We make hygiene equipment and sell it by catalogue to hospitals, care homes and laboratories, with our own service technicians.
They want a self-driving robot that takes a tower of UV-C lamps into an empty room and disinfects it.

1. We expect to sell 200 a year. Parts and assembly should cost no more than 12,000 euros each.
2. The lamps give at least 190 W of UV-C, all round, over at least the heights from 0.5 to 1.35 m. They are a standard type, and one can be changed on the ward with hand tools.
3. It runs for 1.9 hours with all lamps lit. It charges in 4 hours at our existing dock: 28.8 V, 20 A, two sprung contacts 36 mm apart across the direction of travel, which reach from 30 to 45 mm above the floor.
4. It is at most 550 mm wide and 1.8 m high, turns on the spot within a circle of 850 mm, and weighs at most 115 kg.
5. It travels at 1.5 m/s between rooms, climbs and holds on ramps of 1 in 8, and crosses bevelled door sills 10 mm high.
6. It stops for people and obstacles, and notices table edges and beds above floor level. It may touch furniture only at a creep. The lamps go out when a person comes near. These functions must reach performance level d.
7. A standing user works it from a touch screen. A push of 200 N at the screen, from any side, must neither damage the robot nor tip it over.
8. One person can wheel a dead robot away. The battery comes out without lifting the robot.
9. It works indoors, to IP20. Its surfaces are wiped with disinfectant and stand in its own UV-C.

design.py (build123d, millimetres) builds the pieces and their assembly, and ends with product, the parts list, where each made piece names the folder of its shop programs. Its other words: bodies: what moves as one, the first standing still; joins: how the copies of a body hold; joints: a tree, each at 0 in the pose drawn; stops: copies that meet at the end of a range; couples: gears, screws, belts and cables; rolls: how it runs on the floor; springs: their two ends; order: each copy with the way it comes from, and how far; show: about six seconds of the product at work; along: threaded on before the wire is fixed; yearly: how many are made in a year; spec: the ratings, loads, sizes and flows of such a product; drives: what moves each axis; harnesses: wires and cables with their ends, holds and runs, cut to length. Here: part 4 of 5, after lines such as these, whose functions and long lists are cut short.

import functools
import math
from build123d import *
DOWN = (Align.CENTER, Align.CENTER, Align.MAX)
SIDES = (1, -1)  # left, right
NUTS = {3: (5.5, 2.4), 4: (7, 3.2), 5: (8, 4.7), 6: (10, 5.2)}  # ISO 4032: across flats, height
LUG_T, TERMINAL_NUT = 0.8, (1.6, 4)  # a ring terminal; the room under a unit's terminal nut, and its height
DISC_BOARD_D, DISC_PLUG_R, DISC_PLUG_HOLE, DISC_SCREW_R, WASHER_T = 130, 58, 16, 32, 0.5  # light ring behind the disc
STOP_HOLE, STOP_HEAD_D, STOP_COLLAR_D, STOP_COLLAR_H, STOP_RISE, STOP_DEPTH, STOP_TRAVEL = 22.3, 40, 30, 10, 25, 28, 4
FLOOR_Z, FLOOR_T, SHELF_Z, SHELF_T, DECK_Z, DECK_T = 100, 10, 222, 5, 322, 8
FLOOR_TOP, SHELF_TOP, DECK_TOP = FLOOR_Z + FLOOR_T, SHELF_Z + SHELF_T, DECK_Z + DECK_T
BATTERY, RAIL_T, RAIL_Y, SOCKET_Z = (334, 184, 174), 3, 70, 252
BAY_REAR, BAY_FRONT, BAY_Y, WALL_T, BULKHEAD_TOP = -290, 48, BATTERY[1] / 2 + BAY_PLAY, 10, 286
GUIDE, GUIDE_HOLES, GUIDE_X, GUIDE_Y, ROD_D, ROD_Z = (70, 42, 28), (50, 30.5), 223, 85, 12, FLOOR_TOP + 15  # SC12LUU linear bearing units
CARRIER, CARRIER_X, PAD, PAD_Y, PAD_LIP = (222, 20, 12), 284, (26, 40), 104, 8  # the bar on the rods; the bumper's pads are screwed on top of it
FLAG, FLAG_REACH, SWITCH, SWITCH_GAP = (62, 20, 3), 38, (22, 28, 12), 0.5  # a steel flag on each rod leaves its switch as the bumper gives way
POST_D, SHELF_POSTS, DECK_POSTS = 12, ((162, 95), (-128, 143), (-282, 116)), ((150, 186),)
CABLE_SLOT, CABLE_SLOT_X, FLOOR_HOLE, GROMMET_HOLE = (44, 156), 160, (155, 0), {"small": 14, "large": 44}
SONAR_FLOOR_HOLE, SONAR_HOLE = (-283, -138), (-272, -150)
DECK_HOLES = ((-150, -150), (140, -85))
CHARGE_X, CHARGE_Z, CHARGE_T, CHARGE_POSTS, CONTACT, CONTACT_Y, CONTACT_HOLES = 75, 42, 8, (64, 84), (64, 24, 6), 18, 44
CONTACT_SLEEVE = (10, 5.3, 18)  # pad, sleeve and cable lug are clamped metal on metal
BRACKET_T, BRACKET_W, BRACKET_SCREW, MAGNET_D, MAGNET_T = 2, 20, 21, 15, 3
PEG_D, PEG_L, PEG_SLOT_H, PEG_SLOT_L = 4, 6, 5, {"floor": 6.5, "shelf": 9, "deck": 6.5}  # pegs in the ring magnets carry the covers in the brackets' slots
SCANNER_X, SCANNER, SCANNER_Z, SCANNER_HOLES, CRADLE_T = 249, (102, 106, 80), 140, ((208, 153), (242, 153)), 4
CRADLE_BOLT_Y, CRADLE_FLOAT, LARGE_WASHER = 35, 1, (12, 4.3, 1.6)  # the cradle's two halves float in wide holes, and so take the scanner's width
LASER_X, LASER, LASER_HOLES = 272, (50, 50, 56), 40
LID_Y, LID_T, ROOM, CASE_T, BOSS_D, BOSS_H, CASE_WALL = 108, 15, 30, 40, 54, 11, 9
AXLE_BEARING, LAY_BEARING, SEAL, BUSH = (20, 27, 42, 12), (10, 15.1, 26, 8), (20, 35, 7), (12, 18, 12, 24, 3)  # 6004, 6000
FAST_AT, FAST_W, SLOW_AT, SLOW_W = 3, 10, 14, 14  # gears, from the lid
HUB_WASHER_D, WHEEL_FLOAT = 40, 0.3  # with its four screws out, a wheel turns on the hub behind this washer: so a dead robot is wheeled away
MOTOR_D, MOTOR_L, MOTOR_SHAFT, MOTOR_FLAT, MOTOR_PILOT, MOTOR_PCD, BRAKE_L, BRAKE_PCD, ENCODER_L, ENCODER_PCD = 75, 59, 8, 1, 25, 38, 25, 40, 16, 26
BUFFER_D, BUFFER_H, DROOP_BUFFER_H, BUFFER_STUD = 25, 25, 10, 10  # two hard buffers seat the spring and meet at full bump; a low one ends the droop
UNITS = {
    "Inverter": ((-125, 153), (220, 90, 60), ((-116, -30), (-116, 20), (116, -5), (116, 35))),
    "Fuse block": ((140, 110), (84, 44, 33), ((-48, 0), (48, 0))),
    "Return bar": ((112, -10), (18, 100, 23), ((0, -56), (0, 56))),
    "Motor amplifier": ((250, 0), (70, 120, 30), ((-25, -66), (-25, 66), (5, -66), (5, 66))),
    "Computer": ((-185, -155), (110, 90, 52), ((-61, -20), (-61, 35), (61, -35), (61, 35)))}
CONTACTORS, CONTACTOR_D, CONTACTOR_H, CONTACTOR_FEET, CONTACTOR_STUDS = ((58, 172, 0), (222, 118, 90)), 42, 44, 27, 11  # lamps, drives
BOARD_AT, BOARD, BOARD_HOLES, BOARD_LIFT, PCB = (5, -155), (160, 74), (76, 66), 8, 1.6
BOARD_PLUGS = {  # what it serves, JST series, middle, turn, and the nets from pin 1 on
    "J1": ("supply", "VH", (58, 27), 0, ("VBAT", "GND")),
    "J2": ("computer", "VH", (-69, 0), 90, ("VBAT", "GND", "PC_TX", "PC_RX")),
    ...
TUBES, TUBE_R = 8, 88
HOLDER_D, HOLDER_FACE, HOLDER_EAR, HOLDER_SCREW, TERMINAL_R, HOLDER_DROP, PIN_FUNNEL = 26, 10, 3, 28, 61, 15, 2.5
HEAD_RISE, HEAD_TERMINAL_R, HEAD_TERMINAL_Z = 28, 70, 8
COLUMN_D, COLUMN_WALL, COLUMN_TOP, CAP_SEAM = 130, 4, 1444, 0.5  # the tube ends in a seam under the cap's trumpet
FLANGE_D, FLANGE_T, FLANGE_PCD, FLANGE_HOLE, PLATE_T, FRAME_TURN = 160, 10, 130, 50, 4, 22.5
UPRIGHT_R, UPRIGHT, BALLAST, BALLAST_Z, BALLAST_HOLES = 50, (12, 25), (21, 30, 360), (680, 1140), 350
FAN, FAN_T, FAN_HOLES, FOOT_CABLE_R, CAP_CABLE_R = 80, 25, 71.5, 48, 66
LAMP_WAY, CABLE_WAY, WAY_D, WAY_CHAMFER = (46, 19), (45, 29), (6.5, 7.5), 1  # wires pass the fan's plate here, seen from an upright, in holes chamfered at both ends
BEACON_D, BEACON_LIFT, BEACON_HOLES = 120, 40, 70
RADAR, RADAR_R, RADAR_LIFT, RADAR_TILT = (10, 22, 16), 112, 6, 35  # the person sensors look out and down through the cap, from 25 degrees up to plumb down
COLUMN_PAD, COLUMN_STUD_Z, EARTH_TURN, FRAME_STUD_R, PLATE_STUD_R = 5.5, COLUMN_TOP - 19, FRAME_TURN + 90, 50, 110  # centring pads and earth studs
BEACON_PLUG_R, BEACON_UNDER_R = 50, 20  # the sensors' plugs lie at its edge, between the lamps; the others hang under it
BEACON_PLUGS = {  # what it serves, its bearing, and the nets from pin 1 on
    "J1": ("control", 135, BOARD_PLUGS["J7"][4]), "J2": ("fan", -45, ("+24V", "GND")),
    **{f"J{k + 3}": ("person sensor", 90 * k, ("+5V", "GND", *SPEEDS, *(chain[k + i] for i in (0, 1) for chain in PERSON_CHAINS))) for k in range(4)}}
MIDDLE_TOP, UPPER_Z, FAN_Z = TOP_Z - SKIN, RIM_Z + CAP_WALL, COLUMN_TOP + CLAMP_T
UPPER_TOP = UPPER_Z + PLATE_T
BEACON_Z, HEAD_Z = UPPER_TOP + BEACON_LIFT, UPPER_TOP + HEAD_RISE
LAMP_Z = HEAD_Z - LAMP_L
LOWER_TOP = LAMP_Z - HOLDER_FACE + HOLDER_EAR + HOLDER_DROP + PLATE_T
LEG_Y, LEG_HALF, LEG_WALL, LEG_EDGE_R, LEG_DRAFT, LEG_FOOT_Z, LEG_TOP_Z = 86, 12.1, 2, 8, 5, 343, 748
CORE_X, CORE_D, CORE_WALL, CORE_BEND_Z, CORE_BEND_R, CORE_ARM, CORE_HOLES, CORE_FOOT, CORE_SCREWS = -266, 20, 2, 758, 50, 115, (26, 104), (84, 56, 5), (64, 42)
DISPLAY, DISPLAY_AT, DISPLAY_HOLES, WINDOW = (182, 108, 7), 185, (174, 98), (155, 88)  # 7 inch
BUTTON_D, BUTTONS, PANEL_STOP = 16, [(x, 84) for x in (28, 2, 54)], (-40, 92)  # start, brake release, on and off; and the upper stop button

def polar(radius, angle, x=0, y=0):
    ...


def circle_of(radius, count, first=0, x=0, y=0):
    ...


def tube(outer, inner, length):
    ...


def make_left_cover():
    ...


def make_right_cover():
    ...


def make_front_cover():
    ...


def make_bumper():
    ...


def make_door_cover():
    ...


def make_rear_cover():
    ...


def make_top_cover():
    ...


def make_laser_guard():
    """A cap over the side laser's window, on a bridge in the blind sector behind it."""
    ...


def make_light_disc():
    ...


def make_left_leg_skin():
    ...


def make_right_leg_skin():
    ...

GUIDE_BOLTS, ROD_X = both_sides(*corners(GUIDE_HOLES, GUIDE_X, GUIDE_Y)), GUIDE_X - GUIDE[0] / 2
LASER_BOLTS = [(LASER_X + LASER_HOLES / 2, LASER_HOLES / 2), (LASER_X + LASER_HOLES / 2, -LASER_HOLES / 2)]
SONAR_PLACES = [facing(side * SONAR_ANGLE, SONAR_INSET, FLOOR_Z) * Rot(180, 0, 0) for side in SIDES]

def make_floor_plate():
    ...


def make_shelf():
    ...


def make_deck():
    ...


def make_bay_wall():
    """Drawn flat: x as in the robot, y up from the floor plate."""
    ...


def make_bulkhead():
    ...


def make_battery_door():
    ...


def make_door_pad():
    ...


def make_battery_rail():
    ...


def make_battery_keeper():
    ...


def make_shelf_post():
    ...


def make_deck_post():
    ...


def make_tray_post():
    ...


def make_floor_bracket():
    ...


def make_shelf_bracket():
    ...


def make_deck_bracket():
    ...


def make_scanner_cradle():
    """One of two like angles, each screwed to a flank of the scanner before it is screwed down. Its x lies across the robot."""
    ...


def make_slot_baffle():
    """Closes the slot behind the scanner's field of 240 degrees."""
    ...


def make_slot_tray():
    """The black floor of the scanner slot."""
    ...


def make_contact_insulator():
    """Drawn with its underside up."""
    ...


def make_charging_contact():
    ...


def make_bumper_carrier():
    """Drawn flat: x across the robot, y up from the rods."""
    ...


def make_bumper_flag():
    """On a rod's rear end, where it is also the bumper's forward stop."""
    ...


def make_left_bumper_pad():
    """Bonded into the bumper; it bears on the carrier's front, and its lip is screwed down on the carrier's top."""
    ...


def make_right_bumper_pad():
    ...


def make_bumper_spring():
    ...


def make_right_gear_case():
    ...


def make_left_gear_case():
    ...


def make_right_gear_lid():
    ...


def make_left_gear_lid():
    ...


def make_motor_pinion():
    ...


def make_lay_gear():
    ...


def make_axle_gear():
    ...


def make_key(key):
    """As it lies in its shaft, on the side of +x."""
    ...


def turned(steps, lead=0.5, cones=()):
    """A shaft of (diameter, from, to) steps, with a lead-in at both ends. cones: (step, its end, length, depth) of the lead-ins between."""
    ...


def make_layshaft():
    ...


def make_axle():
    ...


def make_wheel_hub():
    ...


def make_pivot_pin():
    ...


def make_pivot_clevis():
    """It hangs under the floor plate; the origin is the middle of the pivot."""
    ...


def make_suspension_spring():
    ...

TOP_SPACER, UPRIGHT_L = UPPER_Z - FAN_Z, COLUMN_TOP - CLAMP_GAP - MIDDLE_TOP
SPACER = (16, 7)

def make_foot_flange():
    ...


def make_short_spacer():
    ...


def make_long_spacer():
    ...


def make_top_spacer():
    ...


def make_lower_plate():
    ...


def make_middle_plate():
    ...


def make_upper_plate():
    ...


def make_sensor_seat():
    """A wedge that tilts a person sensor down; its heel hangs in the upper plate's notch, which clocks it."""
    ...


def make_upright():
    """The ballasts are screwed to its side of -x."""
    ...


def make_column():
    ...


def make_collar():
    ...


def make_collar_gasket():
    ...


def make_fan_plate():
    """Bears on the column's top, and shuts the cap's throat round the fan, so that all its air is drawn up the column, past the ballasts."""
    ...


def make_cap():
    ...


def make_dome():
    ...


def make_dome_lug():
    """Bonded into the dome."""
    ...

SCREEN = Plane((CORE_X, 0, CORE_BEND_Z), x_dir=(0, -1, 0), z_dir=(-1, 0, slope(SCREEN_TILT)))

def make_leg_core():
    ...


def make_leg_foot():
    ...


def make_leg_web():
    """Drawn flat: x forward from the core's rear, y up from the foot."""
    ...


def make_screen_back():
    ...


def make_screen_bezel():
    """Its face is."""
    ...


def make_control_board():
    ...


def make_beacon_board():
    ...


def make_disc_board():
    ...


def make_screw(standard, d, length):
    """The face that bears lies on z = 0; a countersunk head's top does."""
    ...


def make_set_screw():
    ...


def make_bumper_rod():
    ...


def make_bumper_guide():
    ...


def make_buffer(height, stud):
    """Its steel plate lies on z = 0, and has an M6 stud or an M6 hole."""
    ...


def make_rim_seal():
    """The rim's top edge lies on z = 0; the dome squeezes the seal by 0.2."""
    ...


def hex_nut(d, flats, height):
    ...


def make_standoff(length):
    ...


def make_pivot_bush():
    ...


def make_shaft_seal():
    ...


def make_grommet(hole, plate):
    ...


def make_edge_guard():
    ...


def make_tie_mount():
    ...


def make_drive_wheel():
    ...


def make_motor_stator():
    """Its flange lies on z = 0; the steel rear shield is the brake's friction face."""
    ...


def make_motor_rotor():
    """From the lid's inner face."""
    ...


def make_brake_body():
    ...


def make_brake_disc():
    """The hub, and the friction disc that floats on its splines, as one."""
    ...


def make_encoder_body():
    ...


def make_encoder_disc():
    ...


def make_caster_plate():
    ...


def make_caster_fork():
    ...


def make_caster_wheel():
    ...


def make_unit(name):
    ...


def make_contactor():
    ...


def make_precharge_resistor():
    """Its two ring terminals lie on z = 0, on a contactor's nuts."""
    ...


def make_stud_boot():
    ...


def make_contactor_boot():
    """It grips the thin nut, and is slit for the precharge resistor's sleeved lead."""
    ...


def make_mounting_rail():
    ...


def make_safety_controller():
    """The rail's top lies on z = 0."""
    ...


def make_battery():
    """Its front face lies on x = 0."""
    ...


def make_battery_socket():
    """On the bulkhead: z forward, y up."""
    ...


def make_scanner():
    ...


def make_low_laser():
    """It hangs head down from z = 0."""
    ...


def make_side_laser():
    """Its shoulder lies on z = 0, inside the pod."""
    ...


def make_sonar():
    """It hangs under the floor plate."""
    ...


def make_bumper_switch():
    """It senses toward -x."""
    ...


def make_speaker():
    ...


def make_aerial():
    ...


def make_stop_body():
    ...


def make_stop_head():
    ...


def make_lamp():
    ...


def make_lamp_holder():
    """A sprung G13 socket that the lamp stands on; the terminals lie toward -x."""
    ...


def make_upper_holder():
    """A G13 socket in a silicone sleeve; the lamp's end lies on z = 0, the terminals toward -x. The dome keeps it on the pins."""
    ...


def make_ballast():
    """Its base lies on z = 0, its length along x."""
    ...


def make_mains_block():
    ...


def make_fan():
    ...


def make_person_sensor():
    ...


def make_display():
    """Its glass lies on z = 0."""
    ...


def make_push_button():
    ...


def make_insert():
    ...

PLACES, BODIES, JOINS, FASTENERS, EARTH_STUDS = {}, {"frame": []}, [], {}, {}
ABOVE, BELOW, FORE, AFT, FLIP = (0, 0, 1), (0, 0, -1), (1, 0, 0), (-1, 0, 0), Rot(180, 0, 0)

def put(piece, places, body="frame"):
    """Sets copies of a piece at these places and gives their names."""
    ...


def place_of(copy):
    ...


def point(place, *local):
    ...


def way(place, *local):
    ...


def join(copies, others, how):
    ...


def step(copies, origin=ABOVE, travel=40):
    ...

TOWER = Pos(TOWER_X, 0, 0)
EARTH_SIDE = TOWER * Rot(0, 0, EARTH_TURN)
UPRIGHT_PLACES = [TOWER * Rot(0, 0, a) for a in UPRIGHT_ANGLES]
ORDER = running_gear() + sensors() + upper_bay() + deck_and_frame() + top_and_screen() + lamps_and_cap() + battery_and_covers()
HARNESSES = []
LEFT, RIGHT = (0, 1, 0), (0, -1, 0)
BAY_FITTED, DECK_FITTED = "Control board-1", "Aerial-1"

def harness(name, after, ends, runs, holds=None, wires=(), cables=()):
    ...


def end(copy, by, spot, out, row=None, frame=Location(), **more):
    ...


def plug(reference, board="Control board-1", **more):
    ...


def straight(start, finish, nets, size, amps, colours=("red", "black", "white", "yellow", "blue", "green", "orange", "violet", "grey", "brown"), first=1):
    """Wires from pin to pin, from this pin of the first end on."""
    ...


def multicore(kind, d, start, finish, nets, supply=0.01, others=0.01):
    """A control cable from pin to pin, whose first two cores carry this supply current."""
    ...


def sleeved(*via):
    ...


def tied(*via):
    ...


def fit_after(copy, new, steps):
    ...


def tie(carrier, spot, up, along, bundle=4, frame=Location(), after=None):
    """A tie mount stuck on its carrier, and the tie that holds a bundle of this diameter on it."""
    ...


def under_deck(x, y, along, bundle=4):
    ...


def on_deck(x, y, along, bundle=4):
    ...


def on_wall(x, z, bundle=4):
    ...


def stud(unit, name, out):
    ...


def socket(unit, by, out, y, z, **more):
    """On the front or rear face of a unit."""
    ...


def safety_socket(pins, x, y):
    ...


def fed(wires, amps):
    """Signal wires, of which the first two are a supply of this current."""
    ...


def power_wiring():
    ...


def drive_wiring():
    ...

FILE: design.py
def bay_wiring():
    coil = lambda n, angle: end(f"Contactor-{n}", "JST XH 4", (*polar(CONTACTOR_D / 2, angle, *CONTACTORS[n - 1][:2]), SHELF_TOP + 20), (*polar(1, angle), 0), ABOVE)
    bulkhead = lambda y: tie("Bulkhead-1", (BAY_FRONT + WALL_T, y, BULKHEAD_TOP - 7), FORE, LEFT, 5, after="Battery socket-1")
    harness("control", BAY_FITTED, {"board": plug("J3"), "safety": safety_socket(16, 0, -27)}, [["board", 165, [60, -182, 280], [130, -172, 311], "safety"]],
            cables=multicore("0.25 PTFE cable", 5.8, "board", "safety", BOARD_PLUGS["J3"][4], 1.3))
    switched = lambda load, first: fed(straight("safety", load, (f"{load.upper()}_COIL", "GND", f"{load.upper()}_TEST", f"{load.upper()}_OPEN"), "AWG24", 0.01, first=first), 0.12)
    harness("contactors", BAY_FITTED,
            {"supply": plug("J1"), "safety": safety_socket(10, 0, -9), "lamps": coil(1, -40), "drives": coil(2, 135), "inverter": socket("Inverter", "JST XH 2", FORE, 138, 276),
             "fuse": stud("Fuse block", "logic", (-0.6, -0.8, 0)), "bar": stud("Return bar", "logic", (-0.8, -0.45, 0))},
            [sleeved("safety", 165, [135, -149, 311], [85, -135, 295], "right"), ["supply", 75, [64, -118, 274], "right"],
             ["supply", 150, [76, -122, 272], [92, -100, 243], [88, -58, 240], "bar"], sleeved("right", 145, "left"),
             ["left", 120, [80, 98, 284], [115, 88, 282], "fuse"], ["left", 85, [70, 115, 275], "z"], ["z", 29, "lamps"],
             ["z", 85, [100, 150, 240], "shelf", 65, "drives"], ["left", 140, [64, 112, 286], [30, 134, 282], "inverter"]],
            {"z": {"at": [88, 135, 258], "along": [0.4, 0.7, -0.6]},
             "right": bulkhead(-72), "left": bulkhead(66), "shelf": tie("Shelf-1", (150, 152, SHELF_TOP), ABOVE, FORE)},
            [["VBAT", "fuse.1", "supply.1", "1 mm2 red", 3], ["GND", "bar.1", "supply.2", "1 mm2 black", 3], *switched("lamps", 1), *switched("drives", 5),
             *straight("safety", "inverter", ("INVERTER_ON", "GND"), "AWG24", 0.01, first=9)])
    amplifier = lambda by, x: end("Motor amplifier-1", by, (UNITS["Motor amplifier"][0][0] + x, -UNITS["Motor amplifier"][1][1] / 2, SHELF_TOP + 20), RIGHT, FORE)
    harness("amplifier", BAY_FITTED, {"safety": safety_socket(10, 13, 9), "amp": amplifier("JST XH 10", 14)}, [["safety", 165, [200, -128, 311], [255, -95, 275], "amp"]],
            cables=multicore("0.25 PTFE cable", 5, "safety", "amp", ("BRAKE_24V", "BRAKE_0V", "STO1", "STO2", "LEFT_A", "LEFT_B", "RIGHT_A", "RIGHT_B", "GND", "SAFE_24V"), 0.6, 0.15))
    harness("battery data", BAY_FITTED, {"board": plug("J9"), "socket": end("Battery socket-1", "JST XH 4", (BAY_FRONT + WALL_T + 18, -36, SOCKET_Z - 8), RIGHT, FORE)},
            [{"via": ["board", 125, [50, -116, 262], [72, -98, 248], "socket"], "cover": "twisted"}],
            wires=straight("board", "socket", BOARD_PLUGS["J9"][4], "AWG24", 0.01, ("white", "yellow", "black", "orange")))
    scanner = lambda y: end("Safety scanner-1", "lead", (SCANNER_X - SCANNER[0] / 2, y, SCANNER_Z + 17), AFT, LEFT)
    signals = zip(("SAFE_24V", "GND", "OSSD1", "OSSD2", "FIELD_A1", "FIELD_A2", "FIELD_B1", "FIELD_B2"), ("brown", "blue", "white", "green", "yellow", "grey", "pink", "red"))
    harness("scanner", BAY_FITTED, {"scanner": scanner(-47), "safety": safety_socket(8, 15, 27)},
            [["scanner", 195, [172, -47, 190], [172, -47, 230], [174, -52, 290], "top", 48, "safety"]], {"top": {**under_deck(175, -80, RIGHT, 5), "after": "@deck"}},
            cables=[{"kind": "8x0.14 cable", "d": 4.9, "from": "safety", "to": "scanner",
                     "cores": [[net, str(k), str(k), colour, 0.17 if k < 3 else 0.01] for k, (net, colour) in enumerate(signals, 1)]}])
    speaker = lambda n: end(f"Speaker-{n}", "lead", (33, 0, 15), FORE, LEFT, place_of(f"Speaker-{n}"))
    harness("data", BAY_FITTED,
            {"scanner": scanner(-27), "laser": end("Low laser-1", "lead", (LASER_X - LASER[0] / 2, 0, FLOOR_Z - 12), AFT, LEFT),
             "amp": amplifier("JST XH 3", -10),
             "lan": socket("Computer", "RJ45", FORE, -120, 268), "usb": socket("Computer", "USB-C", FORE, -138, 268), "can": socket("Computer", "JST XH 3", FORE, -122, 250),
             "audio": socket("Computer", "JST PH 4", FORE, -140, 250), "left": speaker(1), "right": speaker(2)},
            [["scanner", 300, [160, -27, 190], [148, -27, 230], [135, -50, 285], [85, -108, 303], "front"],
             ["laser", 36, "floor", 385, [178, 0, 88], [162, -2, 115], [152, -45, 190], [146, -47, 230], [130, -65, 282], [85, -110, 298], "front"],
             ["amp", 59, [236, -84, 241], "shelf", 200, [165, -90, 250], [120, -95, 290], "front"], ["front", 85, "rear"], ["rear", 68, "lan"], ["rear", 80, "usb"], ["rear", 95, "can"],
             ["left", 80, "a"], ["right", 80, "a"], sleeved("a", 110, "b", 375, [138, -6, 92], [148, -12, 115], [142, -26, 190], [143, -38, 230], [125, -58, 280], [85, -106, 294], "front"),
             ["rear", 100, "audio"]],
            {**{name: tie("Floor plate-1", (x, 0, FLOOR_Z), BELOW, AFT) for name, x in (("floor", 212), ("a", -5), ("b", 100))},
             "shelf": tie("Shelf-1", (205, -92, SHELF_TOP), ABOVE, AFT), "front": on_wall(35, 299, 9), "rear": on_wall(-45, 281, 9)},
            straight("audio", "left", ("LEFT+", "LEFT-"), "AWG24", 0.6) + straight("audio", "right", ("RIGHT+", "RIGHT-"), "AWG24", 0.6, first=3),
            cables=[{"kind": "Cat6 cable", "d": 4.5, "from": "scanner", "to": "lan"}, {"kind": "USB cable", "d": 3.6, "from": "laser", "to": "usb", "amps": 0.5},
                    {"kind": "3x0.14 twisted CAN cable", "d": 3.8, "from": "amp", "to": "can",
                     "cores": [["CAN_H", "1", "1", "white", 0.05], ["CAN_L", "2", "2", "brown", 0.05], ["GND", "3", "3", "green", 0.05]]}])
    switch = lambda n: end(f"Bumper switch-{n}", "lead", (SWITCH[0] / 2, 0, SWITCH[2] / 2), FORE, LEFT, place_of(f"Bumper switch-{n}"))
    guide = lambda n: tie(f"Bumper guide-{n}", (-4, 0, GUIDE[2]), ABOVE, AFT, 3, place_of(f"Bumper guide-{n}"), "Bumper switch-1")
    harness("bumper", BAY_FITTED, {"safety": safety_socket(6, -17, 27), "left": switch(1), "right": switch(2)},
            [["left", 90, [236, 118, 130], [238, 94, 148], "guide1", 90, [190, 70, 148], [184, 56, 128], "a", 78, "b", 95, [176, -64, 135], "post"],
             ["right", 90, [236, -118, 130], [238, -94, 148], "guide2", 80, [175, -85, 150], "post"],
             sleeved("post", 180, [163, -71, 215], [163, -70, 240], [152, -80, 300], "safety")],
            {"guide1": guide(1), "guide2": guide(2), "a": tie("Floor plate-1", (186, 36, FLOOR_TOP), ABOVE, RIGHT, 3), "b": tie("Floor plate-1", (186, -36, FLOOR_TOP), ABOVE, RIGHT, 3),
             "post": {"tie": "Shelf post-2", "at": [SHELF_POSTS[0][0], POST_D / 2 + 2.8 - SHELF_POSTS[0][1], 178], "along": list(ABOVE)}},
            straight("safety", "left", ("SAFE_24V", "GND", "BUMP_L"), "AWG24", 0.02) + straight("safety", "right", ("SAFE_24V", "GND", "BUMP_R"), "AWG24", 0.02, first=4))


def deck_wiring():
    sonar = lambda n: end(f"Sonar pair-{n}", "JST PH 3", (-16, 0, 8), AFT, LEFT, SONAR_PLACES[n - 1], keyed="its lead reaches only its own side")
    nets = BOARD_PLUGS["J6"][4]
    harness("sonars", DECK_FITTED, {"board": plug("J6"), "left": sonar(1), "right": sonar(2)},
            [sleeved("board", 140, [-58, -170, 285], [-85, -125, 296], "a", 105, "b", 195, [-255, -130, 280], [*SONAR_HOLE, 235], [*SONAR_HOLE, 212], "post",
                     125, [*SONAR_FLOOR_HOLE, 116], [*SONAR_FLOOR_HOLE, 96], [-290, -120, 86], "c"),
             ["c", 70, [-292, -60, 92], "right"], ["c", 100, [-284, -55, 93], "d", 80, [-286, 36, 92], "left"]],
            {"a": on_wall(-115, 294, 5), "b": on_wall(-215, 294, 5), "c": tie("Floor plate-1", (-298, -92, FLOOR_Z), BELOW, LEFT, 5),
             "d": tie("Floor plate-1", (-282, 0, FLOOR_Z), BELOW, LEFT, 3),
             "post": {"tie": "Shelf post-6", "at": [SHELF_POSTS[2][0], -SHELF_POSTS[2][1] - POST_D / 2 - 2.8, 160], "along": list(BELOW)}},
            straight("board", "left", nets[:3], "AWG24", 0.02) + straight("board", "right", nets[3:], "AWG24", 0.02, first=4))
    light = lambda: straight("board", "disc", BOARD_PLUGS["J5"][4], "AWG24", 0.05)
    harness("right disc", DECK_FITTED, {"board": plug("J5", keyed="both discs are on one circuit"), "disc": plug("J1", "Disc board-2")},
            [sleeved("board", 135, [-22, -178, 285], [0, -180, 280], [0, -200, 245], "disc")], wires=light())
    harness("left disc", DECK_FITTED, {"board": plug("J4", keyed="both discs are on one circuit"), "disc": plug("J1", "Disc board-1")},
            [sleeved("board", 145, [8, -128, 295], [0, -100, 312], "a", 105, "b", 110, [0, 100, 312], "c", 140, [12, 195, 295], [5, 188, 250], "disc")],
            {"a": under_deck(18, -50, LEFT), "b": under_deck(18, 50, LEFT), "c": under_deck(5, 150, LEFT)}, light())
    button = lambda n: end(f"Stop button body-{n}", "JST XH 4", (7, 0, 4 - STOP_DEPTH), FORE, LEFT, place_of(f"Stop button body-{n}"))
    harness("lower stop", DECK_FITTED, {"safety": safety_socket(4, -20, 9), "button": button(1)},
            [["safety", 130, [130, -112, 312], [132, -92, 322], [122, -96, 340], "a", 105, "b", 135, [-85, -110, 337], "c", 130, "d", 100, [-262, -45, 348], "button"]],
            {"a": on_deck(80, -120, (-1, -0.4, 0), 5), "b": on_deck(-20, -135, AFT, 5), "c": on_deck(-112, -60, (-0.6, 1, 0), 5), "d": on_deck(-218, -18, AFT, 5)},
            cables=multicore("0.25 PTFE cable", 3.5, "safety", "button", ("STOP1_OUT", "STOP1_IN", "STOP2_OUT", "STOP2_IN")))
    (x, y), top = DECK_HOLES[0], SHELF_TOP + UNITS["Computer"][1][2]
    for n, name, via, holds in (
            (1, "left", [130, [x - 4, y + 25, 345], "a", 125, "b", 155, [-118, 125, 345]], {"a": on_deck(-140, -55, LEFT), "b": on_deck(-140, 65, LEFT)}),
            (2, "right", [175, [x - 2, y - 2, 345], [-122, -128, 362]], {})):
        harness(f"{name} laser", DECK_FITTED,
                {"computer": end("Computer-1", "USB-C", (x - 8, y + 21 - 14 * n, top), ABOVE, LEFT, keyed="each laser reports its own number"),
                 "laser": end(f"Side laser-{n}", "USB-C", (0, 0, -LASER[2] / 2), BELOW, FORE, place_of(f"Side laser-{n}"))},
                [["computer", *via, "laser"]], holds, cables=[{"kind": "USB cable", "d": 3.6, "from": "computer", "to": "laser", "amps": 0.5}])
    for n, out, via, holds in ((1, FORE, [105, [x - 12, y - 5, 345]], {}),
                               (2, RIGHT, [140, [x - 3, y + 25, 348], "a", 135, "b", 80], {"a": on_deck(-175, -60, (-0.3, 1, 0), 3), "b": on_deck(-208, 65, (-0.2, 1, 0), 3)})):
        harness(f"aerial {n}", DECK_FITTED,
                {"radio": end("Computer-1", "SMA", (x + 6, y + 14 * n - 21, top), ABOVE, keyed="either aerial suits either socket"),
                 "aerial": end(f"Aerial-{n}", "lead", (10.6 * out[0], 10.6 * out[1], 16), out, ABOVE, place_of(f"Aerial-{n}"))},
                [["radio", *via, "aerial"]], holds, cables=[{"kind": "coax RG174", "d": 2.8, "from": "radio", "to": "aerial"}])
    nets = BOARD_PLUGS["J2"][4]
    harness("computer", BAY_FITTED, {"board": plug("J2"), "computer": socket("Computer", "Micro-Fit 2x2", FORE, -160, 255)},
            [["board", 80, [-80, -156, 272], "computer"]], wires=straight("board", "computer", nets, "0.75 mm2", 1.2))
    screen = SCREEN.location
    key = lambda n: end(f"Push button-{n}", "solder", (0, 0, -24), BELOW, LEFT, place_of(f"Push button-{n}"), pitch=3.5)
    inside = lambda *spots: [point(screen, *spot) for spot in spots]
    nets = BOARD_PLUGS["J8"][4]
    contacts = lambda name, pins, *colours: [[nets[pin - 1], f"board.{pin}", f"{name}.{k + 1}", f"AWG26 {colours[k // 2]}", 0.01] for k, pin in enumerate(pins)]
    screwed_on = next(then["put"][0] for first, then in zip(ORDER, ORDER[1:]) if first.get("put") == ["@screen back"])
    harness("screen", screwed_on,
            {"board": plug("J8"), "computer": socket("Computer", "USB-C", AFT, -168, 250), "start": key(1), "release": key(2), "power": key(3), "stop": button(2),
             "display": end("Display-1", "USB-C", (-30, DISPLAY_AT - 35, 0), RIGHT, FORE, screen)},
            [sleeved("board", 120, [-58, -126, 295], [-85, -114, 312], "a", 90, "b", 85, [-250, -135, 308], "low"), ["computer", 95, [-282, -165, 272], "low"],
             tied("low", 625, [CORE_X, -LEG_Y - 6, 312], [CORE_X, -LEG_Y, 345], [CORE_X, -LEG_Y, CORE_BEND_Z - 15], *inside((LEG_Y, 15, 0), (LEG_Y, 85, 0)), "high"),
             ["high", 170, *inside((66, 146, -4), (38, 116, -4), (-8, 106, -2)), "display"],
             ["high", 105, *inside((72, 138, -9), (60, 104, -11)), "power"], ["high", 140, *inside((70, 140, -11), (30, 114, -12), (12, 96, -12)), "release"],
             ["high", 115, *inside((71, 139, -10), (48, 112, -12), (36, 96, -12)), "start"], ["high", 175, *inside((68, 142, -10), (10, 126, -11), (-30, 122, -10)), "stop"]],
            {"a": on_wall(-115, 312), "b": on_wall(-200, 312), "low": {"at": [-268, -122, 303], "along": list(LEFT)},
             "high": {"at": point(screen, LEG_Y + 3, CORE_ARM + 8, 0), "along": way(screen, *LEFT)}},
            contacts("power", (1, 2), "white") + contacts("start", (3, 12), "green")
            + contacts("release", (4, 6, 5, 7), "blue", "violet") + contacts("stop", (8, 10, 9, 11), "yellow", "orange"),
            [{"kind": "USB cable", "d": 3.6, "from": "computer", "to": "display", "amps": 0.8}])


def tower_wiring():
    half, flank = BALLAST[2] / 2 - 15, UPRIGHT[1] / 2 + 2.6
    for n in range(1, TUBES + 1):  # one ballast and two harnesses for each lamp, tied up one flank of its upright
        k, upper = divmod(n - 1, 2)
        frame, side, middle = UPRIGHT_PLACES[k], (-1, 1)[upper], BALLAST_Z[upper]
        spoke = frame * Rot(0, 0, side * 180 / TUBES)
        strap = lambda z: {"tie": f"Upright-{k + 1}", "at": point(frame, UPRIGHT_R, side * flank, z), "along": list(ABOVE)}
        top = {"tie": f"Top spacer-{k + 1}", "at": point(frame, UPRIGHT_R, side * (SPACER[0] / 2 + 2.6), FAN_Z + TOP_SPACER / 2), "along": list(ABOVE), "after": "Top spacer-4"}
        ends = {"mains": end("Mains block-1", "spring", (19, 0, LOWER_TOP + 16), ABOVE, FORE, spoke, pitch=3.5),
                "in": end(f"Ballast-{n}", "spring", (32, 0, middle - half), BELOW, LEFT, frame, pitch=3.5),
                "out": end(f"Ballast-{n}", "spring", (32, 0, middle + half), ABOVE, LEFT, frame, pitch=3.5),
                "foot": end(f"Lamp holder-{n}", "spring", (TERMINAL_R, 0, LAMP_Z - 1), ABOVE, LEFT, spoke, pitch=3.5, after="Mains block-1"),
                "head": end(f"Upper holder-{n}", "spring", (HEAD_TERMINAL_R, 0, HEAD_Z + HEAD_TERMINAL_Z), AFT, LEFT, spoke, pitch=3.5)}
        rise = [tied("low", 455, "mid", 90, "in"), ["out", 90, "high"]] if upper else [["low", 85, "in"], tied("out", 90, "mid", 460, "high")]
        lamp = lambda where: [f"LAMP{n}_{where}{pin}" for pin in (1, 2)]
        size, whites = "0.5 mm2 PTFE 600 V", ("white", "grey")
        harness(f"lamp foot {n}", "@tower frame", {name: ends[name] for name in ("mains", "in", "foot")}, [["mains", 92, "low"], ["foot", 98 + 15 * upper, "low"], rise[0]],
                {"low": strap(445 + 15 * upper), **({"mid": strap(900)} if upper else {})},
                straight("in", "mains", ("L", "N", "PE"), size, 0.35, ("brown", "blue", "green-yellow")) + straight("in", "foot", lamp("F"), size, 1, whites, 4))
        slack = [point(spoke, r, 0, UPPER_TOP + z) for r, z in ((UPRIGHT_R, 2), (33, 15), (33, 28))]  # a loop, so that the holder can be pulled off and laid aside
        harness(f"lamp head {n}", "@tower frame", {name: ends[name] for name in ("out", "head")},
                [rise[1], ["high", 130 - 15 * upper, *[point(frame, LAMP_WAY[0], side * LAMP_WAY[1], z) for z in (COLUMN_TOP, FAN_Z)], "top", 125, *slack, "head"]],
                {"high": strap(1365 + 15 * upper), "top": top, **({} if upper else {"mid": strap(920)})},
                straight("out", "head", lamp("H"), size, 1, whites))
    gap, beacon = TOWER * Rot(0, 0, FRAME_TURN + 180), place_of("Beacon board-1")
    past_fan = lambda k: [point(UPRIGHT_PLACES[k], *CABLE_WAY, z) for z in (COLUMN_TOP - 5, FAN_Z + FAN_T)]
    holds = {f"t{k}": tie(f"Ballast-{3 + k // 2}", (33, BALLAST[1] / 2, BALLAST_Z[k // 2] + 240 * (k % 2) - 120), LEFT, ABOVE, 4.6, UPRIGHT_PLACES[1]) for k in range(4)}
    harness("cap", DECK_FITTED, {"board": plug("J7"), "beacon": plug("J1", "Beacon board-1", fitted_in_place=True)},
            [["board", 145, [-15, -126, 295], [-15, -100, 312], "deck", 300, [-24, -12, 322], point(gap, 30, 0, 349), point(gap, FOOT_CABLE_R, 0, 365), point(gap, 42, 0, 470),
              "t0", 250, "t1", 230, "t2", 250,
              "t3", 341, *past_fan(1), point(gap, BEACON_UNDER_R + 2, 0, UPPER_Z), "beacon"]],
            {"deck": under_deck(-18, -45, LEFT, 4.6), **holds},
            cables=multicore("0.14 screened PTFE cable", 4.6, "board", "beacon", BOARD_PLUGS["J7"][4], 0.25))  # screened, as it passes the ballasts
    block = lambda y: end("Mains block-1", "spring", (0, y, LOWER_TOP + 16), ABOVE, FORE, EARTH_SIDE)
    ring = lambda name, out, **more: end(EARTH_STUDS[name], "ring M4", (0, 0, NUTS[4][1]), out, ABOVE, place_of(EARTH_STUDS[name]), **more)
    bond = lambda start, finish: ["PE", f"{start}.1", f"{finish}.1", "1.5 mm2 PTFE 600 V green-yellow"]
    harness("frame earth", "Mains block-1", {"block": block(6), "stud": ring("frame", AFT)}, [["block", 60, "stud"]], wires=[bond("block", "stud")])
    holds = {f"t{k}": tie(f"Ballast-{1 + k // 2}", (33, BALLAST[1] / 2, BALLAST_Z[k // 2] + 240 * (k % 2) - 120), LEFT, ABOVE, 4, UPRIGHT_PLACES[0]) for k in range(4)}
    harness("tower earth", "@tower frame", {"a": block(0), "b": block(-6), "column": ring("column", FORE, after=EARTH_STUDS["column"]), "plate": ring("plate", AFT, after="@upper plate")},
            [["a", 195, "t0"], ["b", 195, "t0"], ["t0", 250, "t1", 230, "t2", 250, "t3"], ["t3", 165, "column"],
             ["t3", 325, *past_fan(0), *[point(EARTH_SIDE, r, 0, z) for r, z in ((CAP_CABLE_R, 1510), (CAP_CABLE_R + 2, 1533), (84, 1536))], "plate"]],
            holds, [bond("a", "column"), bond("b", "plate")])
    harness("fan", "Beacon board-1", {"board": plug("J2", "Beacon board-1"), "fan": end("Fan-1", "lead", (FAN / 2 - 3, -24, FAN_T), ABOVE, LEFT, place_of("Fan-1"))},
            [["board", 105, point(beacon, *polar(BEACON_UNDER_R, BEACON_PLUGS["J2"][1]), -BEACON_LIFT), "fan"]], wires=straight("board", "fan", BEACON_PLUGS["J2"][2], "AWG26", 0.09))
    for k in range(len(UPRIGHT_PLACES)):
        harness(f"person sensor {k + 1}", "Beacon board-1",
                {"board": plug(f"J{k + 3}", "Beacon board-1", keyed="any sensor suits any socket"),
                 "sensor": end(f"Person sensor-{k + 1}", "JST GH 8", (-RADAR[0] / 2, 0, RADAR[2] / 2), AFT, LEFT, place_of(f"Person sensor-{k + 1}"))},
                [["board", 64, "sensor"]], cables=multicore("0.14 PTFE cable", 3.4, "board", "sensor", BEACON_PLUGS[f"J{k + 3}"][2], 0.08))


def terminal_boots():
    """A boot over every lug on the shelf, pushed on once the cables are fitted."""
    for lug in [e for h in HARNESSES for e in h["ends"].values() if e.get("by") == "ring M5" and e["at"][2] > SHELF_TOP]:
        place, piece, gripped = Plane(lug["at"], x_dir=lug["out"], z_dir=ABOVE).location, "Stud boot", lug["on"]
        if gripped.startswith("Contactor"):
            nuts = [copy for copy in BODIES["frame"] if copy.startswith("Thin nut M5")]
            piece, gripped = "Contactor boot", min(nuts, key=lambda nut: (place_of(nut).position - place.position).length)
        fit_after(BAY_FITTED, step(join(put(piece, place), [gripped], "press")), ORDER)


for wire_up in (power_wiring, drive_wiring, bay_wiring, terminal_boots, deck_wiring, tower_wiring):
    wire_up()


# ================================================================ Assembly

def copies(piece, shape=None):
    shape = shape or make_screw(*FASTENERS[piece][:3])
    return [place * shape for place in PLACES[piece]]


if __name__ == "__main__":
    assembly = Compound(children=[
        *copies("Left cover", make_left_cover()),  # Left cover
        *copies("Right cover", make_right_cover()),  # Right cover
        *copies("Front cover", make_front_cover()),  # Front cover
        *copies("Bumper", make_bumper()),  # Bumper
        *copies("Door cover", make_door_cover()),  # Door cover
        *copies("Rear cover", make_rear_cover()),  # Rear cover
        *copies("Top cover", make_top_cover()),  # Top cover

        *copies("Left leg skin", make_left_leg_skin()),  # Left leg skin
        *copies("Right leg skin", make_right_leg_skin()),  # Right leg skin
        *copies("Light disc", make_light_disc()),  # Light disc
        *copies("Dome", make_dome()),  # Dome
        *copies("Cap", make_cap()),  # Cap
        *copies("Column", make_column()),  # Column
        *copies("Collar", make_collar()),  # Collar
        *copies("Collar gasket", make_collar_gasket()),  # Collar gasket
        *copies("Fan plate", make_fan_plate()),  # Fan plate
        *copies("Laser guard", make_laser_guard()),  # Laser guard
        *copies("Screen back", make_screen_back()),  # Screen back
        *copies("Screen bezel", make_screen_bezel()),  # Screen bezel
        *copies("Dome lug", make_dome_lug()),  # Dome lug
        *copies("Sensor seat", make_sensor_seat()),  # Sensor seat
        *copies("Left bumper pad", make_left_bumper_pad()),  # Left bumper pad
        *copies("Right bumper pad", make_right_bumper_pad()),  # Right bumper pad
        *copies("Floor plate", make_floor_plate()),  # Floor plate
        *copies("Pivot clevis", make_pivot_clevis()),  # Pivot clevis
        *copies("Bay wall", make_bay_wall()),  # Bay wall
        *copies("Bulkhead", make_bulkhead()),  # Bulkhead
        *copies("Left gear case", make_left_gear_case()),  # Left gear case
        *copies("Right gear case", make_right_gear_case()),  # Right gear case
        *copies("Left gear lid", make_left_gear_lid()),  # Left gear lid
        *copies("Right gear lid", make_right_gear_lid()),  # Right gear lid
        *copies("Deck", make_deck()),  # Deck
        *copies("Deck post", make_deck_post()),  # Deck post
        *copies("Tray post", make_tray_post()),  # Tray post
        *copies("Foot flange", make_foot_flange()),  # Foot flange
        *copies("Short spacer", make_short_spacer()),  # Short spacer
        *copies("Long spacer", make_long_spacer()),  # Long spacer
        *copies("Top spacer", make_top_spacer()),  # Top spacer
        *copies("Lower plate", make_lower_plate()),  # Lower plate
        *copies("Middle plate", make_middle_plate()),  # Middle plate
        *copies("Upper plate", make_upper_plate()),  # Upper plate
        *copies("Upright", make_upright()),  # Upright
        *copies("Shelf post", make_shelf_post()),  # Shelf post
        *copies("Pivot pin", make_pivot_pin()),  # Pivot pin
        *copies("Battery door", make_battery_door()),  # Battery door
        *copies("Slot baffle", make_slot_baffle()),  # Slot baffle
        *copies("Floor bracket", make_floor_bracket()),  # Floor bracket
        *copies("Shelf bracket", make_shelf_bracket()),  # Shelf bracket
        *copies("Deck bracket", make_deck_bracket()),  # Deck bracket
        *copies("Scanner cradle", make_scanner_cradle()),  # Scanner cradle
        *copies("Bumper carrier", make_bumper_carrier()),  # Bumper carrier
        *copies("Bumper flag", make_bumper_flag()),  # Bumper flag
        *copies("Shelf", make_shelf()),  # Shelf
        *copies("Leg core", make_leg_core()),  # Leg core
        *copies("Leg foot", make_leg_foot()),  # Leg foot
        *copies("Leg web", make_leg_web()),  # Leg web
        *copies("Slot tray", make_slot_tray()),  # Slot tray
        *copies("Battery rail", make_battery_rail()),  # Battery rail
        *copies("Battery keeper", make_battery_keeper()),  # Battery keeper
        *copies("Door pad", make_door_pad()),  # Door pad
        *copies("Contact insulator", make_contact_insulator()),  # Contact insulator
        *copies("Charging contact", make_charging_contact()),  # Charging contact
        *copies("Bumper spring", make_bumper_spring()),  # Bumper spring
        *copies("Suspension spring", make_suspension_spring()),  # Suspension spring
        *copies("Axle", make_axle()),  # Axle
        *copies("Layshaft", make_layshaft()),  # Layshaft
        *copies("Axle gear", make_axle_gear()),  # Axle gear
        *copies("Lay gear", make_lay_gear()),  # Lay gear
        *copies("Motor pinion", make_motor_pinion()),  # Motor pinion
        *copies("Wheel hub", make_wheel_hub()),  # Wheel hub
        *copies("Control board", make_control_board()),  # Control board
        *copies("Beacon board", make_beacon_board()),  # Beacon board
        *copies("Disc board", make_disc_board()),  # Disc board
        *copies("Floor grommet", make_grommet(GROMMET_HOLE["large"], FLOOR_T)),  # Floor grommet
        *copies("Sonar grommet", make_grommet(GROMMET_HOLE["small"], FLOOR_T)),  # Sonar grommet
        *copies("Deck grommet", make_grommet(GROMMET_HOLE["large"], DECK_T)),  # Deck grommet
        *copies("Shelf grommet", make_grommet(GROMMET_HOLE["small"], SHELF_T)),  # Shelf grommet
        *copies("Tower grommet", make_grommet(GROMMET_HOLE["small"], PLATE_T)),  # Tower grommet
        *copies("Edge guard", make_edge_guard()),  # Edge guard
        *copies("Tie mount", make_tie_mount()),  # Tie mount
        *copies("Caster plate", make_caster_plate()),  # Caster plate
        *copies("Caster fork", make_caster_fork()),  # Caster fork
        *copies("Caster wheel", make_caster_wheel()),  # Caster wheel
        *copies("Contact spacer", tube(10, 5.3, FLOOR_Z - CHARGE_Z - CHARGE_T)),  # Contact spacer
        *copies("Board spacer", tube(8, 4.3, BEACON_LIFT)),  # Board spacer
        *copies("Board washer", tube(7, 3.2, WASHER_T)),  # Board washer
        *copies("Large washer M4", tube(*LARGE_WASHER)),  # Large washer M4
        *copies("Nut M3", hex_nut(3, *NUTS[3])),  # Nut M3
        *copies("Nut M4", hex_nut(4, *NUTS[4])),  # Nut M4
        *copies("Nut M5", hex_nut(5, *NUTS[5])),  # Nut M5
        *copies("Thin nut M5", hex_nut(5, 8, 2.5)),  # Thin nut M5
        *copies("Contact sleeve", tube(*CONTACT_SLEEVE)),  # Contact sleeve
        *copies("Rim seal", make_rim_seal()),  # Rim seal
        *copies("Stud buffer", make_buffer(BUFFER_H, stud=True)),  # Stud buffer
        *copies("Droop buffer", make_buffer(DROOP_BUFFER_H, stud=True)),  # Droop buffer
        *copies("Tapped buffer", make_buffer(BUFFER_H, stud=False)),  # Tapped buffer
        *copies("Column pad", Cone(5, 6, COLUMN_PAD, align=DOWN)),  # Column pad
        *copies("Leg grommet", make_grommet(CORE_D, DECK_T)),  # Leg grommet
        *copies("Tall standoff", make_standoff(HOLDER_DROP)),  # Tall standoff
        *copies("Set screw", make_set_screw()),  # Set screw
        *copies("Dowel", turned([(4, 0, 16)], 0.3)),  # Dowel
        *copies("Magnet", tube(MAGNET_D, PEG_D + 0.1, MAGNET_T)),  # Magnet
        *copies("Cover peg", turned([(PEG_D, 0, PEG_L)], 0.4)),  # Cover peg
        *copies("Insert", make_insert()),  # Insert
        *copies("Bearing 6004 outer ring", tube(AXLE_BEARING[2], AXLE_BEARING[1] + 0.2, AXLE_BEARING[3])),  # Bearing 6004 outer ring
        *copies("Bearing 6004 inner ring", tube(AXLE_BEARING[1], AXLE_BEARING[0], AXLE_BEARING[3])),  # Bearing 6004 inner ring
        *copies("Bearing 6000 outer ring", tube(LAY_BEARING[2], LAY_BEARING[1] + 0.2, LAY_BEARING[3])),  # Bearing 6000 outer ring
        *copies("Bearing 6000 inner ring", tube(LAY_BEARING[1], LAY_BEARING[0], LAY_BEARING[3])),  # Bearing 6000 inner ring
        *copies("Pivot bush", make_pivot_bush()),  # Pivot bush
        *copies("Shaft seal", make_shaft_seal()),  # Shaft seal
        *copies("Gear key", make_key("gear")),  # Gear key
        *copies("Hub key", make_key("hub")),  # Hub key
        *copies("Layshaft key", make_key("lay")),  # Layshaft key
        *copies("Motor key", make_key("motor")),  # Motor key
        *copies("Shim ring", tube(26, AXLE_BEARING[0] + 0.1, ROOM - SLOW_AT - SLOW_W)),  # Shim ring
        *copies("Hub washer", tube(HUB_WASHER_D, 6.4, 2)),  # Hub washer
        *copies("Drive wheel", make_drive_wheel()),  # Drive wheel
        *copies("Motor stator", make_motor_stator()),  # Motor stator
        *copies("Motor rotor", make_motor_rotor()),  # Motor rotor
        *copies("Brake body", make_brake_body()),  # Brake body
        *copies("Brake disc", make_brake_disc()),  # Brake disc
        *copies("Encoder body", make_encoder_body()),  # Encoder body
        *copies("Encoder disc", make_encoder_disc()),  # Encoder disc
        *copies("Low laser", make_low_laser()),  # Low laser
        *copies("Side laser", make_side_laser()),  # Side laser
        *copies("Safety scanner", make_scanner()),  # Safety scanner
        *copies("Sonar pair", make_sonar()),  # Sonar pair
        *copies("Bumper guide", make_bumper_guide()),  # Bumper guide
        *copies("Bumper rod", make_bumper_rod()),  # Bumper rod
        *copies("Bumper switch", make_bumper_switch()),  # Bumper switch
        *copies("Battery", make_battery()),  # Battery
        *copies("Battery socket", make_battery_socket()),  # Battery socket
        *copies("Inverter", make_unit("Inverter")),  # Inverter
        *copies("Fuse block", make_unit("Fuse block")),  # Fuse block
        *copies("Return bar", make_unit("Return bar")),  # Return bar
        *copies("Motor amplifier", make_unit("Motor amplifier")),  # Motor amplifier
        *copies("Computer", make_unit("Computer")),  # Computer
        *copies("Contactor", make_contactor()),  # Contactor
        *copies("Precharge resistor", make_precharge_resistor()),  # Precharge resistor
        *copies("Stud boot", make_stud_boot()),  # Stud boot
        *copies("Contactor boot", make_contactor_boot()),  # Contactor boot
        *copies("Mounting rail", make_mounting_rail()),  # Mounting rail
        *copies("Safety controller", make_safety_controller()),  # Safety controller
        *copies("Standoff", make_standoff(BOARD_LIFT)),  # Standoff
        *copies("Speaker", make_speaker()),  # Speaker
        *copies("Aerial", make_aerial()),  # Aerial
        *copies("Stop button body", make_stop_body()),  # Stop button body
        *copies("Stop button head", make_stop_head()),  # Stop button head
        *copies("Stop button nut", hex_nut(22, 27, 6)),  # Stop button nut
        *copies("UV lamp", make_lamp()),  # UV lamp
        *copies("Lamp holder", make_lamp_holder()),  # Lamp holder
        *copies("Upper holder", make_upper_holder()),  # Upper holder
        *copies("Ballast", make_ballast()),  # Ballast
        *copies("Mains block", make_mains_block()),  # Mains block
        *copies("Fan", make_fan()),  # Fan
        *copies("Person sensor", make_person_sensor()),  # Person sensor
        *copies("Display", make_display()),  # Display
        *copies("Push button", make_push_button()),  # Push button
        *copies("Push button nut", hex_nut(BUTTON_D, 19, 3)),  # Push button nut
        *copies("Countersunk screw M4x16"),  # Countersunk screw M4x16
        *copies("Countersunk screw M5x16"),  # Countersunk screw M5x16
        *copies("Countersunk screw M5x20"),  # Countersunk screw M5x20
        *copies("Countersunk screw M5x30"),  # Countersunk screw M5x30
        *copies("Countersunk screw M5x65"),  # Countersunk screw M5x65
        *copies("Countersunk screw M6x10"),  # Countersunk screw M6x10
        *copies("Cap screw M3x16"),  # Cap screw M3x16
        *copies("Cap screw M3x20"),  # Cap screw M3x20
        *copies("Cap screw M3x30"),  # Cap screw M3x30
        *copies("Cap screw M3x35"),  # Cap screw M3x35
        *copies("Cap screw M4x16"),  # Cap screw M4x16
        *copies("Cap screw M4x35"),  # Cap screw M4x35
        *copies("Cap screw M4x45"),  # Cap screw M4x45
        *copies("Cap screw M5x16"),  # Cap screw M5x16
        *copies("Cap screw M6x16"),  # Cap screw M6x16
        *copies("Cap screw M6x25"),  # Cap screw M6x25
        *copies("Cap screw M6x100"),  # Cap screw M6x100
        *copies("Button screw M3x6"),  # Button screw M3x6
        *copies("Button screw M3x8"),  # Button screw M3x8
        *copies("Button screw M3x10"),  # Button screw M3x10
        *copies("Button screw M4x6"),  # Button screw M4x6
        *copies("Button screw M4x8"),  # Button screw M4x8
        *copies("Button screw M4x12"),  # Button screw M4x12
        *copies("Button screw M4x16"),  # Button screw M4x16
        *copies("Button screw M4x25"),  # Button screw M4x25
        *copies("Button screw M5x10"),  # Button screw M5x10
        *copies("Button screw M5x12"),  # Button screw M5x12
        *copies("Button screw M5x16"),  # Button screw M5x16
        *copies("Button screw M5x20"),  # Button screw M5x20
        *copies("Button screw M5x25"),  # Button screw M5x25
        *copies("Button screw M8x12"),  # Button screw M8x12
        *copies("Button screw M8x20"),  # Button screw M8x20
        *copies("Tapping screw 2.2x6.5"),  # Tapping screw 2.2x6.5
        *copies("Tapping screw 2.9x9.5"),  # Tapping screw 2.9x9.5
        *copies("Tapping screw 2.9x13"),  # Tapping screw 2.9x13
    ])


# ================================================================ Product

def made(material, finish, *names):
    return {name: {"folder": name.lower().replace(" ", "_"), "material": material, "finish": finish} for name in names}


def bought(what, material, finish, grams, **more):
    return {"bought": what, "material": material, "finish": finish, "grams": grams, **more}


def thread(male, d, pitch, start, end, centre=(0, 0)):
    return {"male": male, "d": d, "pitch": pitch, "from": [*centre, start], "to": [*centre, end]}


def hinge(name, on, moves, centre, axis=(0, 1, 0), **more):
    return {"name": name, "type": "hinge", "on": on, "moves": moves, "at": list(centre), "axis": list(axis), **more}


ALUMINIUM, SHEET, GEAR_STEEL, LEG_STEEL = "aluminium 6061-T6", "aluminium 5052-H32", "alloy steel 42CrMo4", "structural steel S355"
WHITE, PALE, BLACK, TYRE = "#e4e3e6 paint", "#c2bdbf paint", "black anodised aluminium", "#3a2c2e rubber"
CASTER = "apparatus castor with double ball race, wheel 75 x 25 non-marking, trail 22, 60 kg"
DRIVE_MOTOR = "brushless DC motor 75 mm, 24 V 150 W, 0.45 N m at 3200 rpm, 0.9 N m peak, double shaft"
BRAKE = "power-off motor brake with encoder face, 0.4 N m, 24 V 7 W, D-bore 6"
ENCODER = "kit encoder 5 V, 1000 lines with commutation tracks, D-bore 6"
STOP = "emergency stop button 22 mm, short body, 40 mm head, pull release, 2 NC"
BUTTON = "panel push button 16 mm, momentary, 2 NO, 36 V 2 A"
PIECES = {
    **made("ABS", WHITE, "Left cover", "Right cover", "Front cover", "Bumper", "Door cover", "Rear cover", "Top cover"),
    **made("ABS", PALE, "Left leg skin", "Right leg skin"),
    **made("PC", "#c4c0c2 plastic", "Light disc"),
    **made("PC", "#2fbf5f plastic", "Dome"),
    **made("PC V0", PALE, "Cap"),  # it lies close to the lamps' hot ends; its paint bears UV-C, as the covers' does, and has no metal in it
    **made("aluminium 6063-T6", "#968f91 anodised aluminium", "Column"),
    **made(ALUMINIUM, WHITE, "Collar"),
    **made("PA12", "#8c8385 paint", "Screen back"),
    **made("PA12", PALE, "Screen bezel"),
    **made("PA12", WHITE, "Laser guard"),
    **made("PA12", "white plastic", "Dome lug", "Sensor seat", "Left bumper pad", "Right bumper pad"),
    **made(ALUMINIUM, BLACK, "Bumper carrier", "Pivot clevis", "Bay wall", "Bulkhead", "Left gear case", "Right gear case", "Left gear lid", "Right gear lid"),
    **made(ALUMINIUM, "aluminium", "Deck", "Deck post", "Tray post", "Foot flange", "Short spacer", "Long spacer", "Top spacer", "Lower plate", "Middle plate", "Fan plate", "Upper plate", "Upright"),
    **made("stainless steel 303", "stainless steel", "Shelf post", "Pivot pin"),
    **made("steel DC01", "zinc steel", "Battery door", "Shelf bracket", "Deck bracket", "Scanner cradle", "Bumper flag"),
    **made(SHEET, BLACK, "Slot baffle"),
    **made("steel DC01", "black paint", "Floor bracket"),
    **made("mild steel S235", "black paint", "Floor plate", "Shelf"),
    **made(LEG_STEEL, "grey paint", "Leg core", "Leg foot", "Leg web"),
    **made("ABS", "black plastic", "Slot tray", "Battery rail"),
    **made("foam", "black foam", "Door pad"),
    **made("acetal (POM)", "black plastic", "Contact insulator", "Battery keeper"),
    **made("copper", "nickel", "Charging contact"),
    **made("spring steel", "steel", "Bumper spring", "Suspension spring"),
    **made("silicone", "dark grey rubber", "Collar gasket"),
    **made(GEAR_STEEL, "steel", "Axle", "Layshaft", "Axle gear", "Lay gear", "Motor pinion"),
    **made("steel C45", "blackened steel", "Wheel hub"),
    **made("FR4", "green", "Control board", "Beacon board", "Disc board"),
    "Floor grommet": bought("open cable bushing 44 x 10", "rubber", "black rubber", 7),
    "Sonar grommet": bought("open cable bushing 14 x 10", "rubber", "black rubber", 1),
    "Deck grommet": bought("open cable bushing 44 x 8", "rubber", "black rubber", 6),
    "Shelf grommet": bought("open cable bushing 14 x 5", "rubber", "black rubber", 1),
    "Tower grommet": bought("open cable bushing 14 x 4", "rubber", "black rubber", 1),
    "Edge guard": bought("edge guard for 5 mm plate", "rubber", "black rubber", 8),
    "Tie mount": bought("adhesive cable tie mount 13 x 13", "PA6", "white plastic", 0.4),
    "Caster plate": bought(CASTER, "zinc steel", "zinc steel", 153),
    "Caster fork": bought(CASTER, "zinc steel", "blackened steel", 194),
    "Caster wheel": bought(CASTER, "rubber", TYRE, 92),
    "Contact spacer": bought("aluminium spacer 10 x 5.3 x 50", "aluminium", "aluminium", 8),
    "Contact sleeve": bought("tinned brass spacer 10 x 5.3 x 18", "brass C360", "nickel", 9),
    "Board spacer": bought("nylon spacer sleeve 8 x 4.3 x 40", "PA6", "white plastic", 1.6),
    "Board washer": bought("nylon washer 3.2 x 7 x 0.5", "PA6", "white plastic", 0.02),
    "Large washer M4": bought("heavy washer DIN 7349 M4, 12 x 1.6", "zinc steel", "zinc steel", 1.2),
    "Nut M3": {"bought": "ISO4032 M3"},
    "Nut M4": {"bought": "ISO4032 M4"},
    "Nut M5": {"bought": "ISO4032 M5"},
    "Thin nut M5": {"bought": "ISO4035 M5"},
    "Rim seal": bought("self-adhesive silicone edge seal for 1.5 mm sheet", "silicone", "#c2bdbf rubber", 9),
    "Stud buffer": bought("rubber buffer 25 x 25, 70 Shore A, stud M6 x 10", "rubber NR", "black rubber", 23, threads=[thread(True, 6, 1, 0, -BUFFER_STUD)]),
    "Droop buffer": bought("rubber buffer 25 x 10, 55 Shore A, stud M6 x 10", "rubber NR", "black rubber", 14, threads=[thread(True, 6, 1, 0, -BUFFER_STUD)]),
    "Tapped buffer": bought("rubber buffer 25 x 25, 70 Shore A, tapped M6", "rubber NR", "black rubber", 21, threads=[thread(False, 6, 1, 0, 6)]),
    "Column pad": {"bought": "FOOT 12x5.5"},
    "Leg grommet": bought("open cable bushing 20 x 8", "rubber", "black rubber", 2),
    "Tall standoff": bought("hexagon standoff M3 x 15 + 6, male and female", "brass C360", "brass", 3.2, threads=[thread(True, 3, 0.5, 0, -6), thread(False, 3, 0.5, HOLDER_DROP, 2)]),
    "Set screw": {"bought": "ISO4026 M5x8"},
    "Dowel": {"bought": "ISO2338 4x16"},
    "Cover peg": {"bought": "ISO2338 4x6"},
    "Magnet": bought("neodymium ring magnet N42, outside 15, hole 4.1, 3 thick", "steel", "nickel", 3.7),
    "Insert": {"bought": "INSERT M3x5"},
    "Bearing 6004 outer ring": {"bought": "BEARING 6004"},
    "Bearing 6004 inner ring": {"bought": "BEARING 6004"},
    "Bearing 6000 outer ring": {"bought": "BEARING 6000"},
    "Bearing 6000 inner ring": {"bought": "BEARING 6000"},
    "Pivot bush": bought("oil-filled bronze collar bush, bore 12, outside 18, collar 24 x 3", "sintered bronze", "bronze", 18),
    "Shaft seal": bought("rotary shaft seal 20 x 35 x 7, type A, nbr", "rubber NBR", "black rubber", 8),
    "Gear key": bought("parallel key DIN 6885 A 6 x 6 x 10", "steel C45", "steel", 2.5),
    "Hub key": bought("parallel key DIN 6885 A 5 x 5 x 20", "steel C45", "steel", 4),
    "Layshaft key": bought("parallel key DIN 6885 A 5 x 5 x 8", "steel C45", "steel", 1.4),
    "Motor key": bought("parallel key DIN 6885 A 2 x 2 x 8", "steel C45", "steel", 0.2),
    "Shim ring": bought("support ring 20 x 26 x 2", "steel C45", "steel", 3),
    "Hub washer": bought("large washer 6.4 x 40 x 2", "zinc steel", "zinc steel", 19),
    "Drive wheel": bought("drive wheel 200 x 50, foam-filled non-marking tyre on an aluminium rim, greased plain bore 32, 80 kg", "rubber", TYRE, 1450),
    "Motor stator": bought(DRIVE_MOTOR, "steel", "black paint", 1000, threads=[
        *[thread(False, 4, 0.7, 0, -8, p) for p in circle_of(MOTOR_PCD / 2, 4, 45)], *[thread(False, 3, 0.5, -MOTOR_L, 8 - MOTOR_L, p) for p in circle_of(BRAKE_PCD / 2, 3)]]),
    "Motor rotor": bought(DRIVE_MOTOR, "steel", "steel", 300),
    "Brake body": bought(BRAKE, "mild steel S235", "zinc steel", 177, threads=[thread(False, 3, 0.5, -BRAKE_L, 6 - BRAKE_L, p) for p in circle_of(ENCODER_PCD / 2, 2, 90)]),
    "Brake disc": bought(BRAKE, "steel", "black", 13),
    "Encoder body": bought(ENCODER, "PC", "black plastic", 22),
    "Encoder disc": bought(ENCODER, "aluminium", "aluminium", 3),
    "Low laser": bought("laser range finder 5 V 2.5 W, 240 degrees, USB", "PC", "black plastic", 130, threads=[thread(False, 3, 0.5, 0, -7, (x - LASER_X, y)) for x, y in LASER_BOLTS]),
    "Side laser": bought("laser range finder 5 V 2.5 W, 240 degrees, front mounting, USB-C", "PC", "#2a1a1c plastic", 125),
    "Safety scanner": bought("safety laser scanner 24 V 4 W, 275 degrees, two OSSDs, four switched fields, Ethernet", "aluminium", "#2a2224 plastic", 670, threads=[
        {"male": False, "d": 5, "pitch": 0.8, "from": [x - SCANNER_X, side * SCANNER[1] / 2, z - SCANNER_Z], "to": [x - SCANNER_X, side * (SCANNER[1] / 2 - 10), z - SCANNER_Z]}
        for x, z in SCANNER_HOLES for side in SIDES]),
    "Sonar pair": bought("ultrasonic range sensor, sender and receiver, 60 degrees, 5 V 15 mA", "ABS", "black plastic", 35),
    "Bumper guide": bought("long linear ball bushing unit SC12LUU", "aluminium", "aluminium", 205),
    "Bumper rod": bought("hardened linear shaft 12 g6 x 96, both ends tapped M5", "steel C45", "steel", 80, threads=[
        thread(False, 5, 0.8, 0, 15), thread(False, 5, 0.8, CARRIER_X - ROD_X, CARRIER_X - ROD_X - 15)]),
    "Bumper switch": bought("inductive proximity switch 24 V, 2 mm, PNP, normally open", "PBT-GF30", "black plastic", 15),
    "Battery": bought("LiFePO4 battery 25.6 V 75 Ah with BMS protection that cuts off after 60 Ah, fuse, thermistor, on/off input, switched charge port and a socket for a charging cord", "steel", "#27405e paint", 19000),
    "Battery socket": bought("blind-mate battery connector 80 A, floating by 3 mm, three M5 studs and data", "PBT-GF30 V0", "grey plastic", 140),
    "Inverter": bought("sine inverter 24 V to 230 V, 800 W, with enable input, overload and earth-leakage trip", "aluminium", "#3a5f9e paint", 2100),
    "Fuse block": bought("fuse block 32 V with fuses of 40 A, 20 A and 7.5 A", "PA6-GF30 V0", "#b02820 plastic", 190),
    "Return bar": bought("bus bar 100 A on an insulated base, five M5 studs", "PA6-GF30 V0", "black plastic", 130),
    "Motor amplifier": bought("two-channel brushless servo amplifier 24 V, 2 x 20 A peak, separate logic and brake supply, STO, encoder outputs, CAN", "aluminium", "aluminium", 450),
    "Computer": bought("fanless navigation computer 24 V 30 W with gyroscope, Wi-Fi, CAN and RS-232", "aluminium", "dark grey paint", 950),
    "Contactor": bought("DC contactor 50 A with mirror contact, coil 24 V 0.12 A with suppressor", "PA6-GF30 V0", "black plastic", 190, threads=[
        thread(True, 5, 0.8, CONTACTOR_H + sum(TERMINAL_NUT), CONTACTOR_H + 9, p) for p in circle_of(CONTACTOR_STUDS, 2)]),
    "Precharge resistor": bought("precharge resistor 100 ohm 10 W with sleeved leads and M5 terminals", "ceramic", "white plastic", 14),
    "Stud boot": bought("push-on insulating boot for an M5 stud and its ring lug", "silicone", "black rubber", 1.3),
    "Contactor boot": bought("push-on insulating boot for an M5 stud with two ring lugs", "silicone", "red rubber", 1.1),
    "Mounting rail": bought("mounting rail EN 60715 35 x 7.5", "zinc steel", "zinc steel", 26),
    "Safety controller": bought("programmable safety controller 24 V, PL d, 20 inputs, 14 outputs, two brake relay contacts, speed monitor, test pulses, with rail clip", "PA6 V0", "yellow plastic", 290),
    "Standoff": bought("hexagon standoff M3 x 8 + 6, male and female", "brass C360", "brass", 1.5, threads=[thread(True, 3, 0.5, 0, -6), thread(False, 3, 0.5, BOARD_LIFT, 2)]),
    "Speaker": bought("boxed speaker 8 ohm 3 W", "ABS", "black plastic", 90),
    "Aerial": bought("Wi-Fi aerial 2.4 and 5 GHz with lead", "ABS", "black plastic", 25),
    "Stop button body": bought(STOP, "PA6", "yellow plastic", 25, threads=[thread(True, 22, 1.5, -12, -0.5)]),
    "Stop button head": bought(STOP, "PA6", "red plastic", 12),
    "Stop button nut": bought(STOP, "PA6", "grey plastic", 4, threads=[thread(False, 22, 1.5, 0, 6)]),
    "UV lamp": bought("germicidal high-output lamp T12, G13 caps, 1199 mm, shatterproof FEP skin, 72 W and 27 W of UV-C at 1 A", "glass", "#14b8b0 plastic", 340),
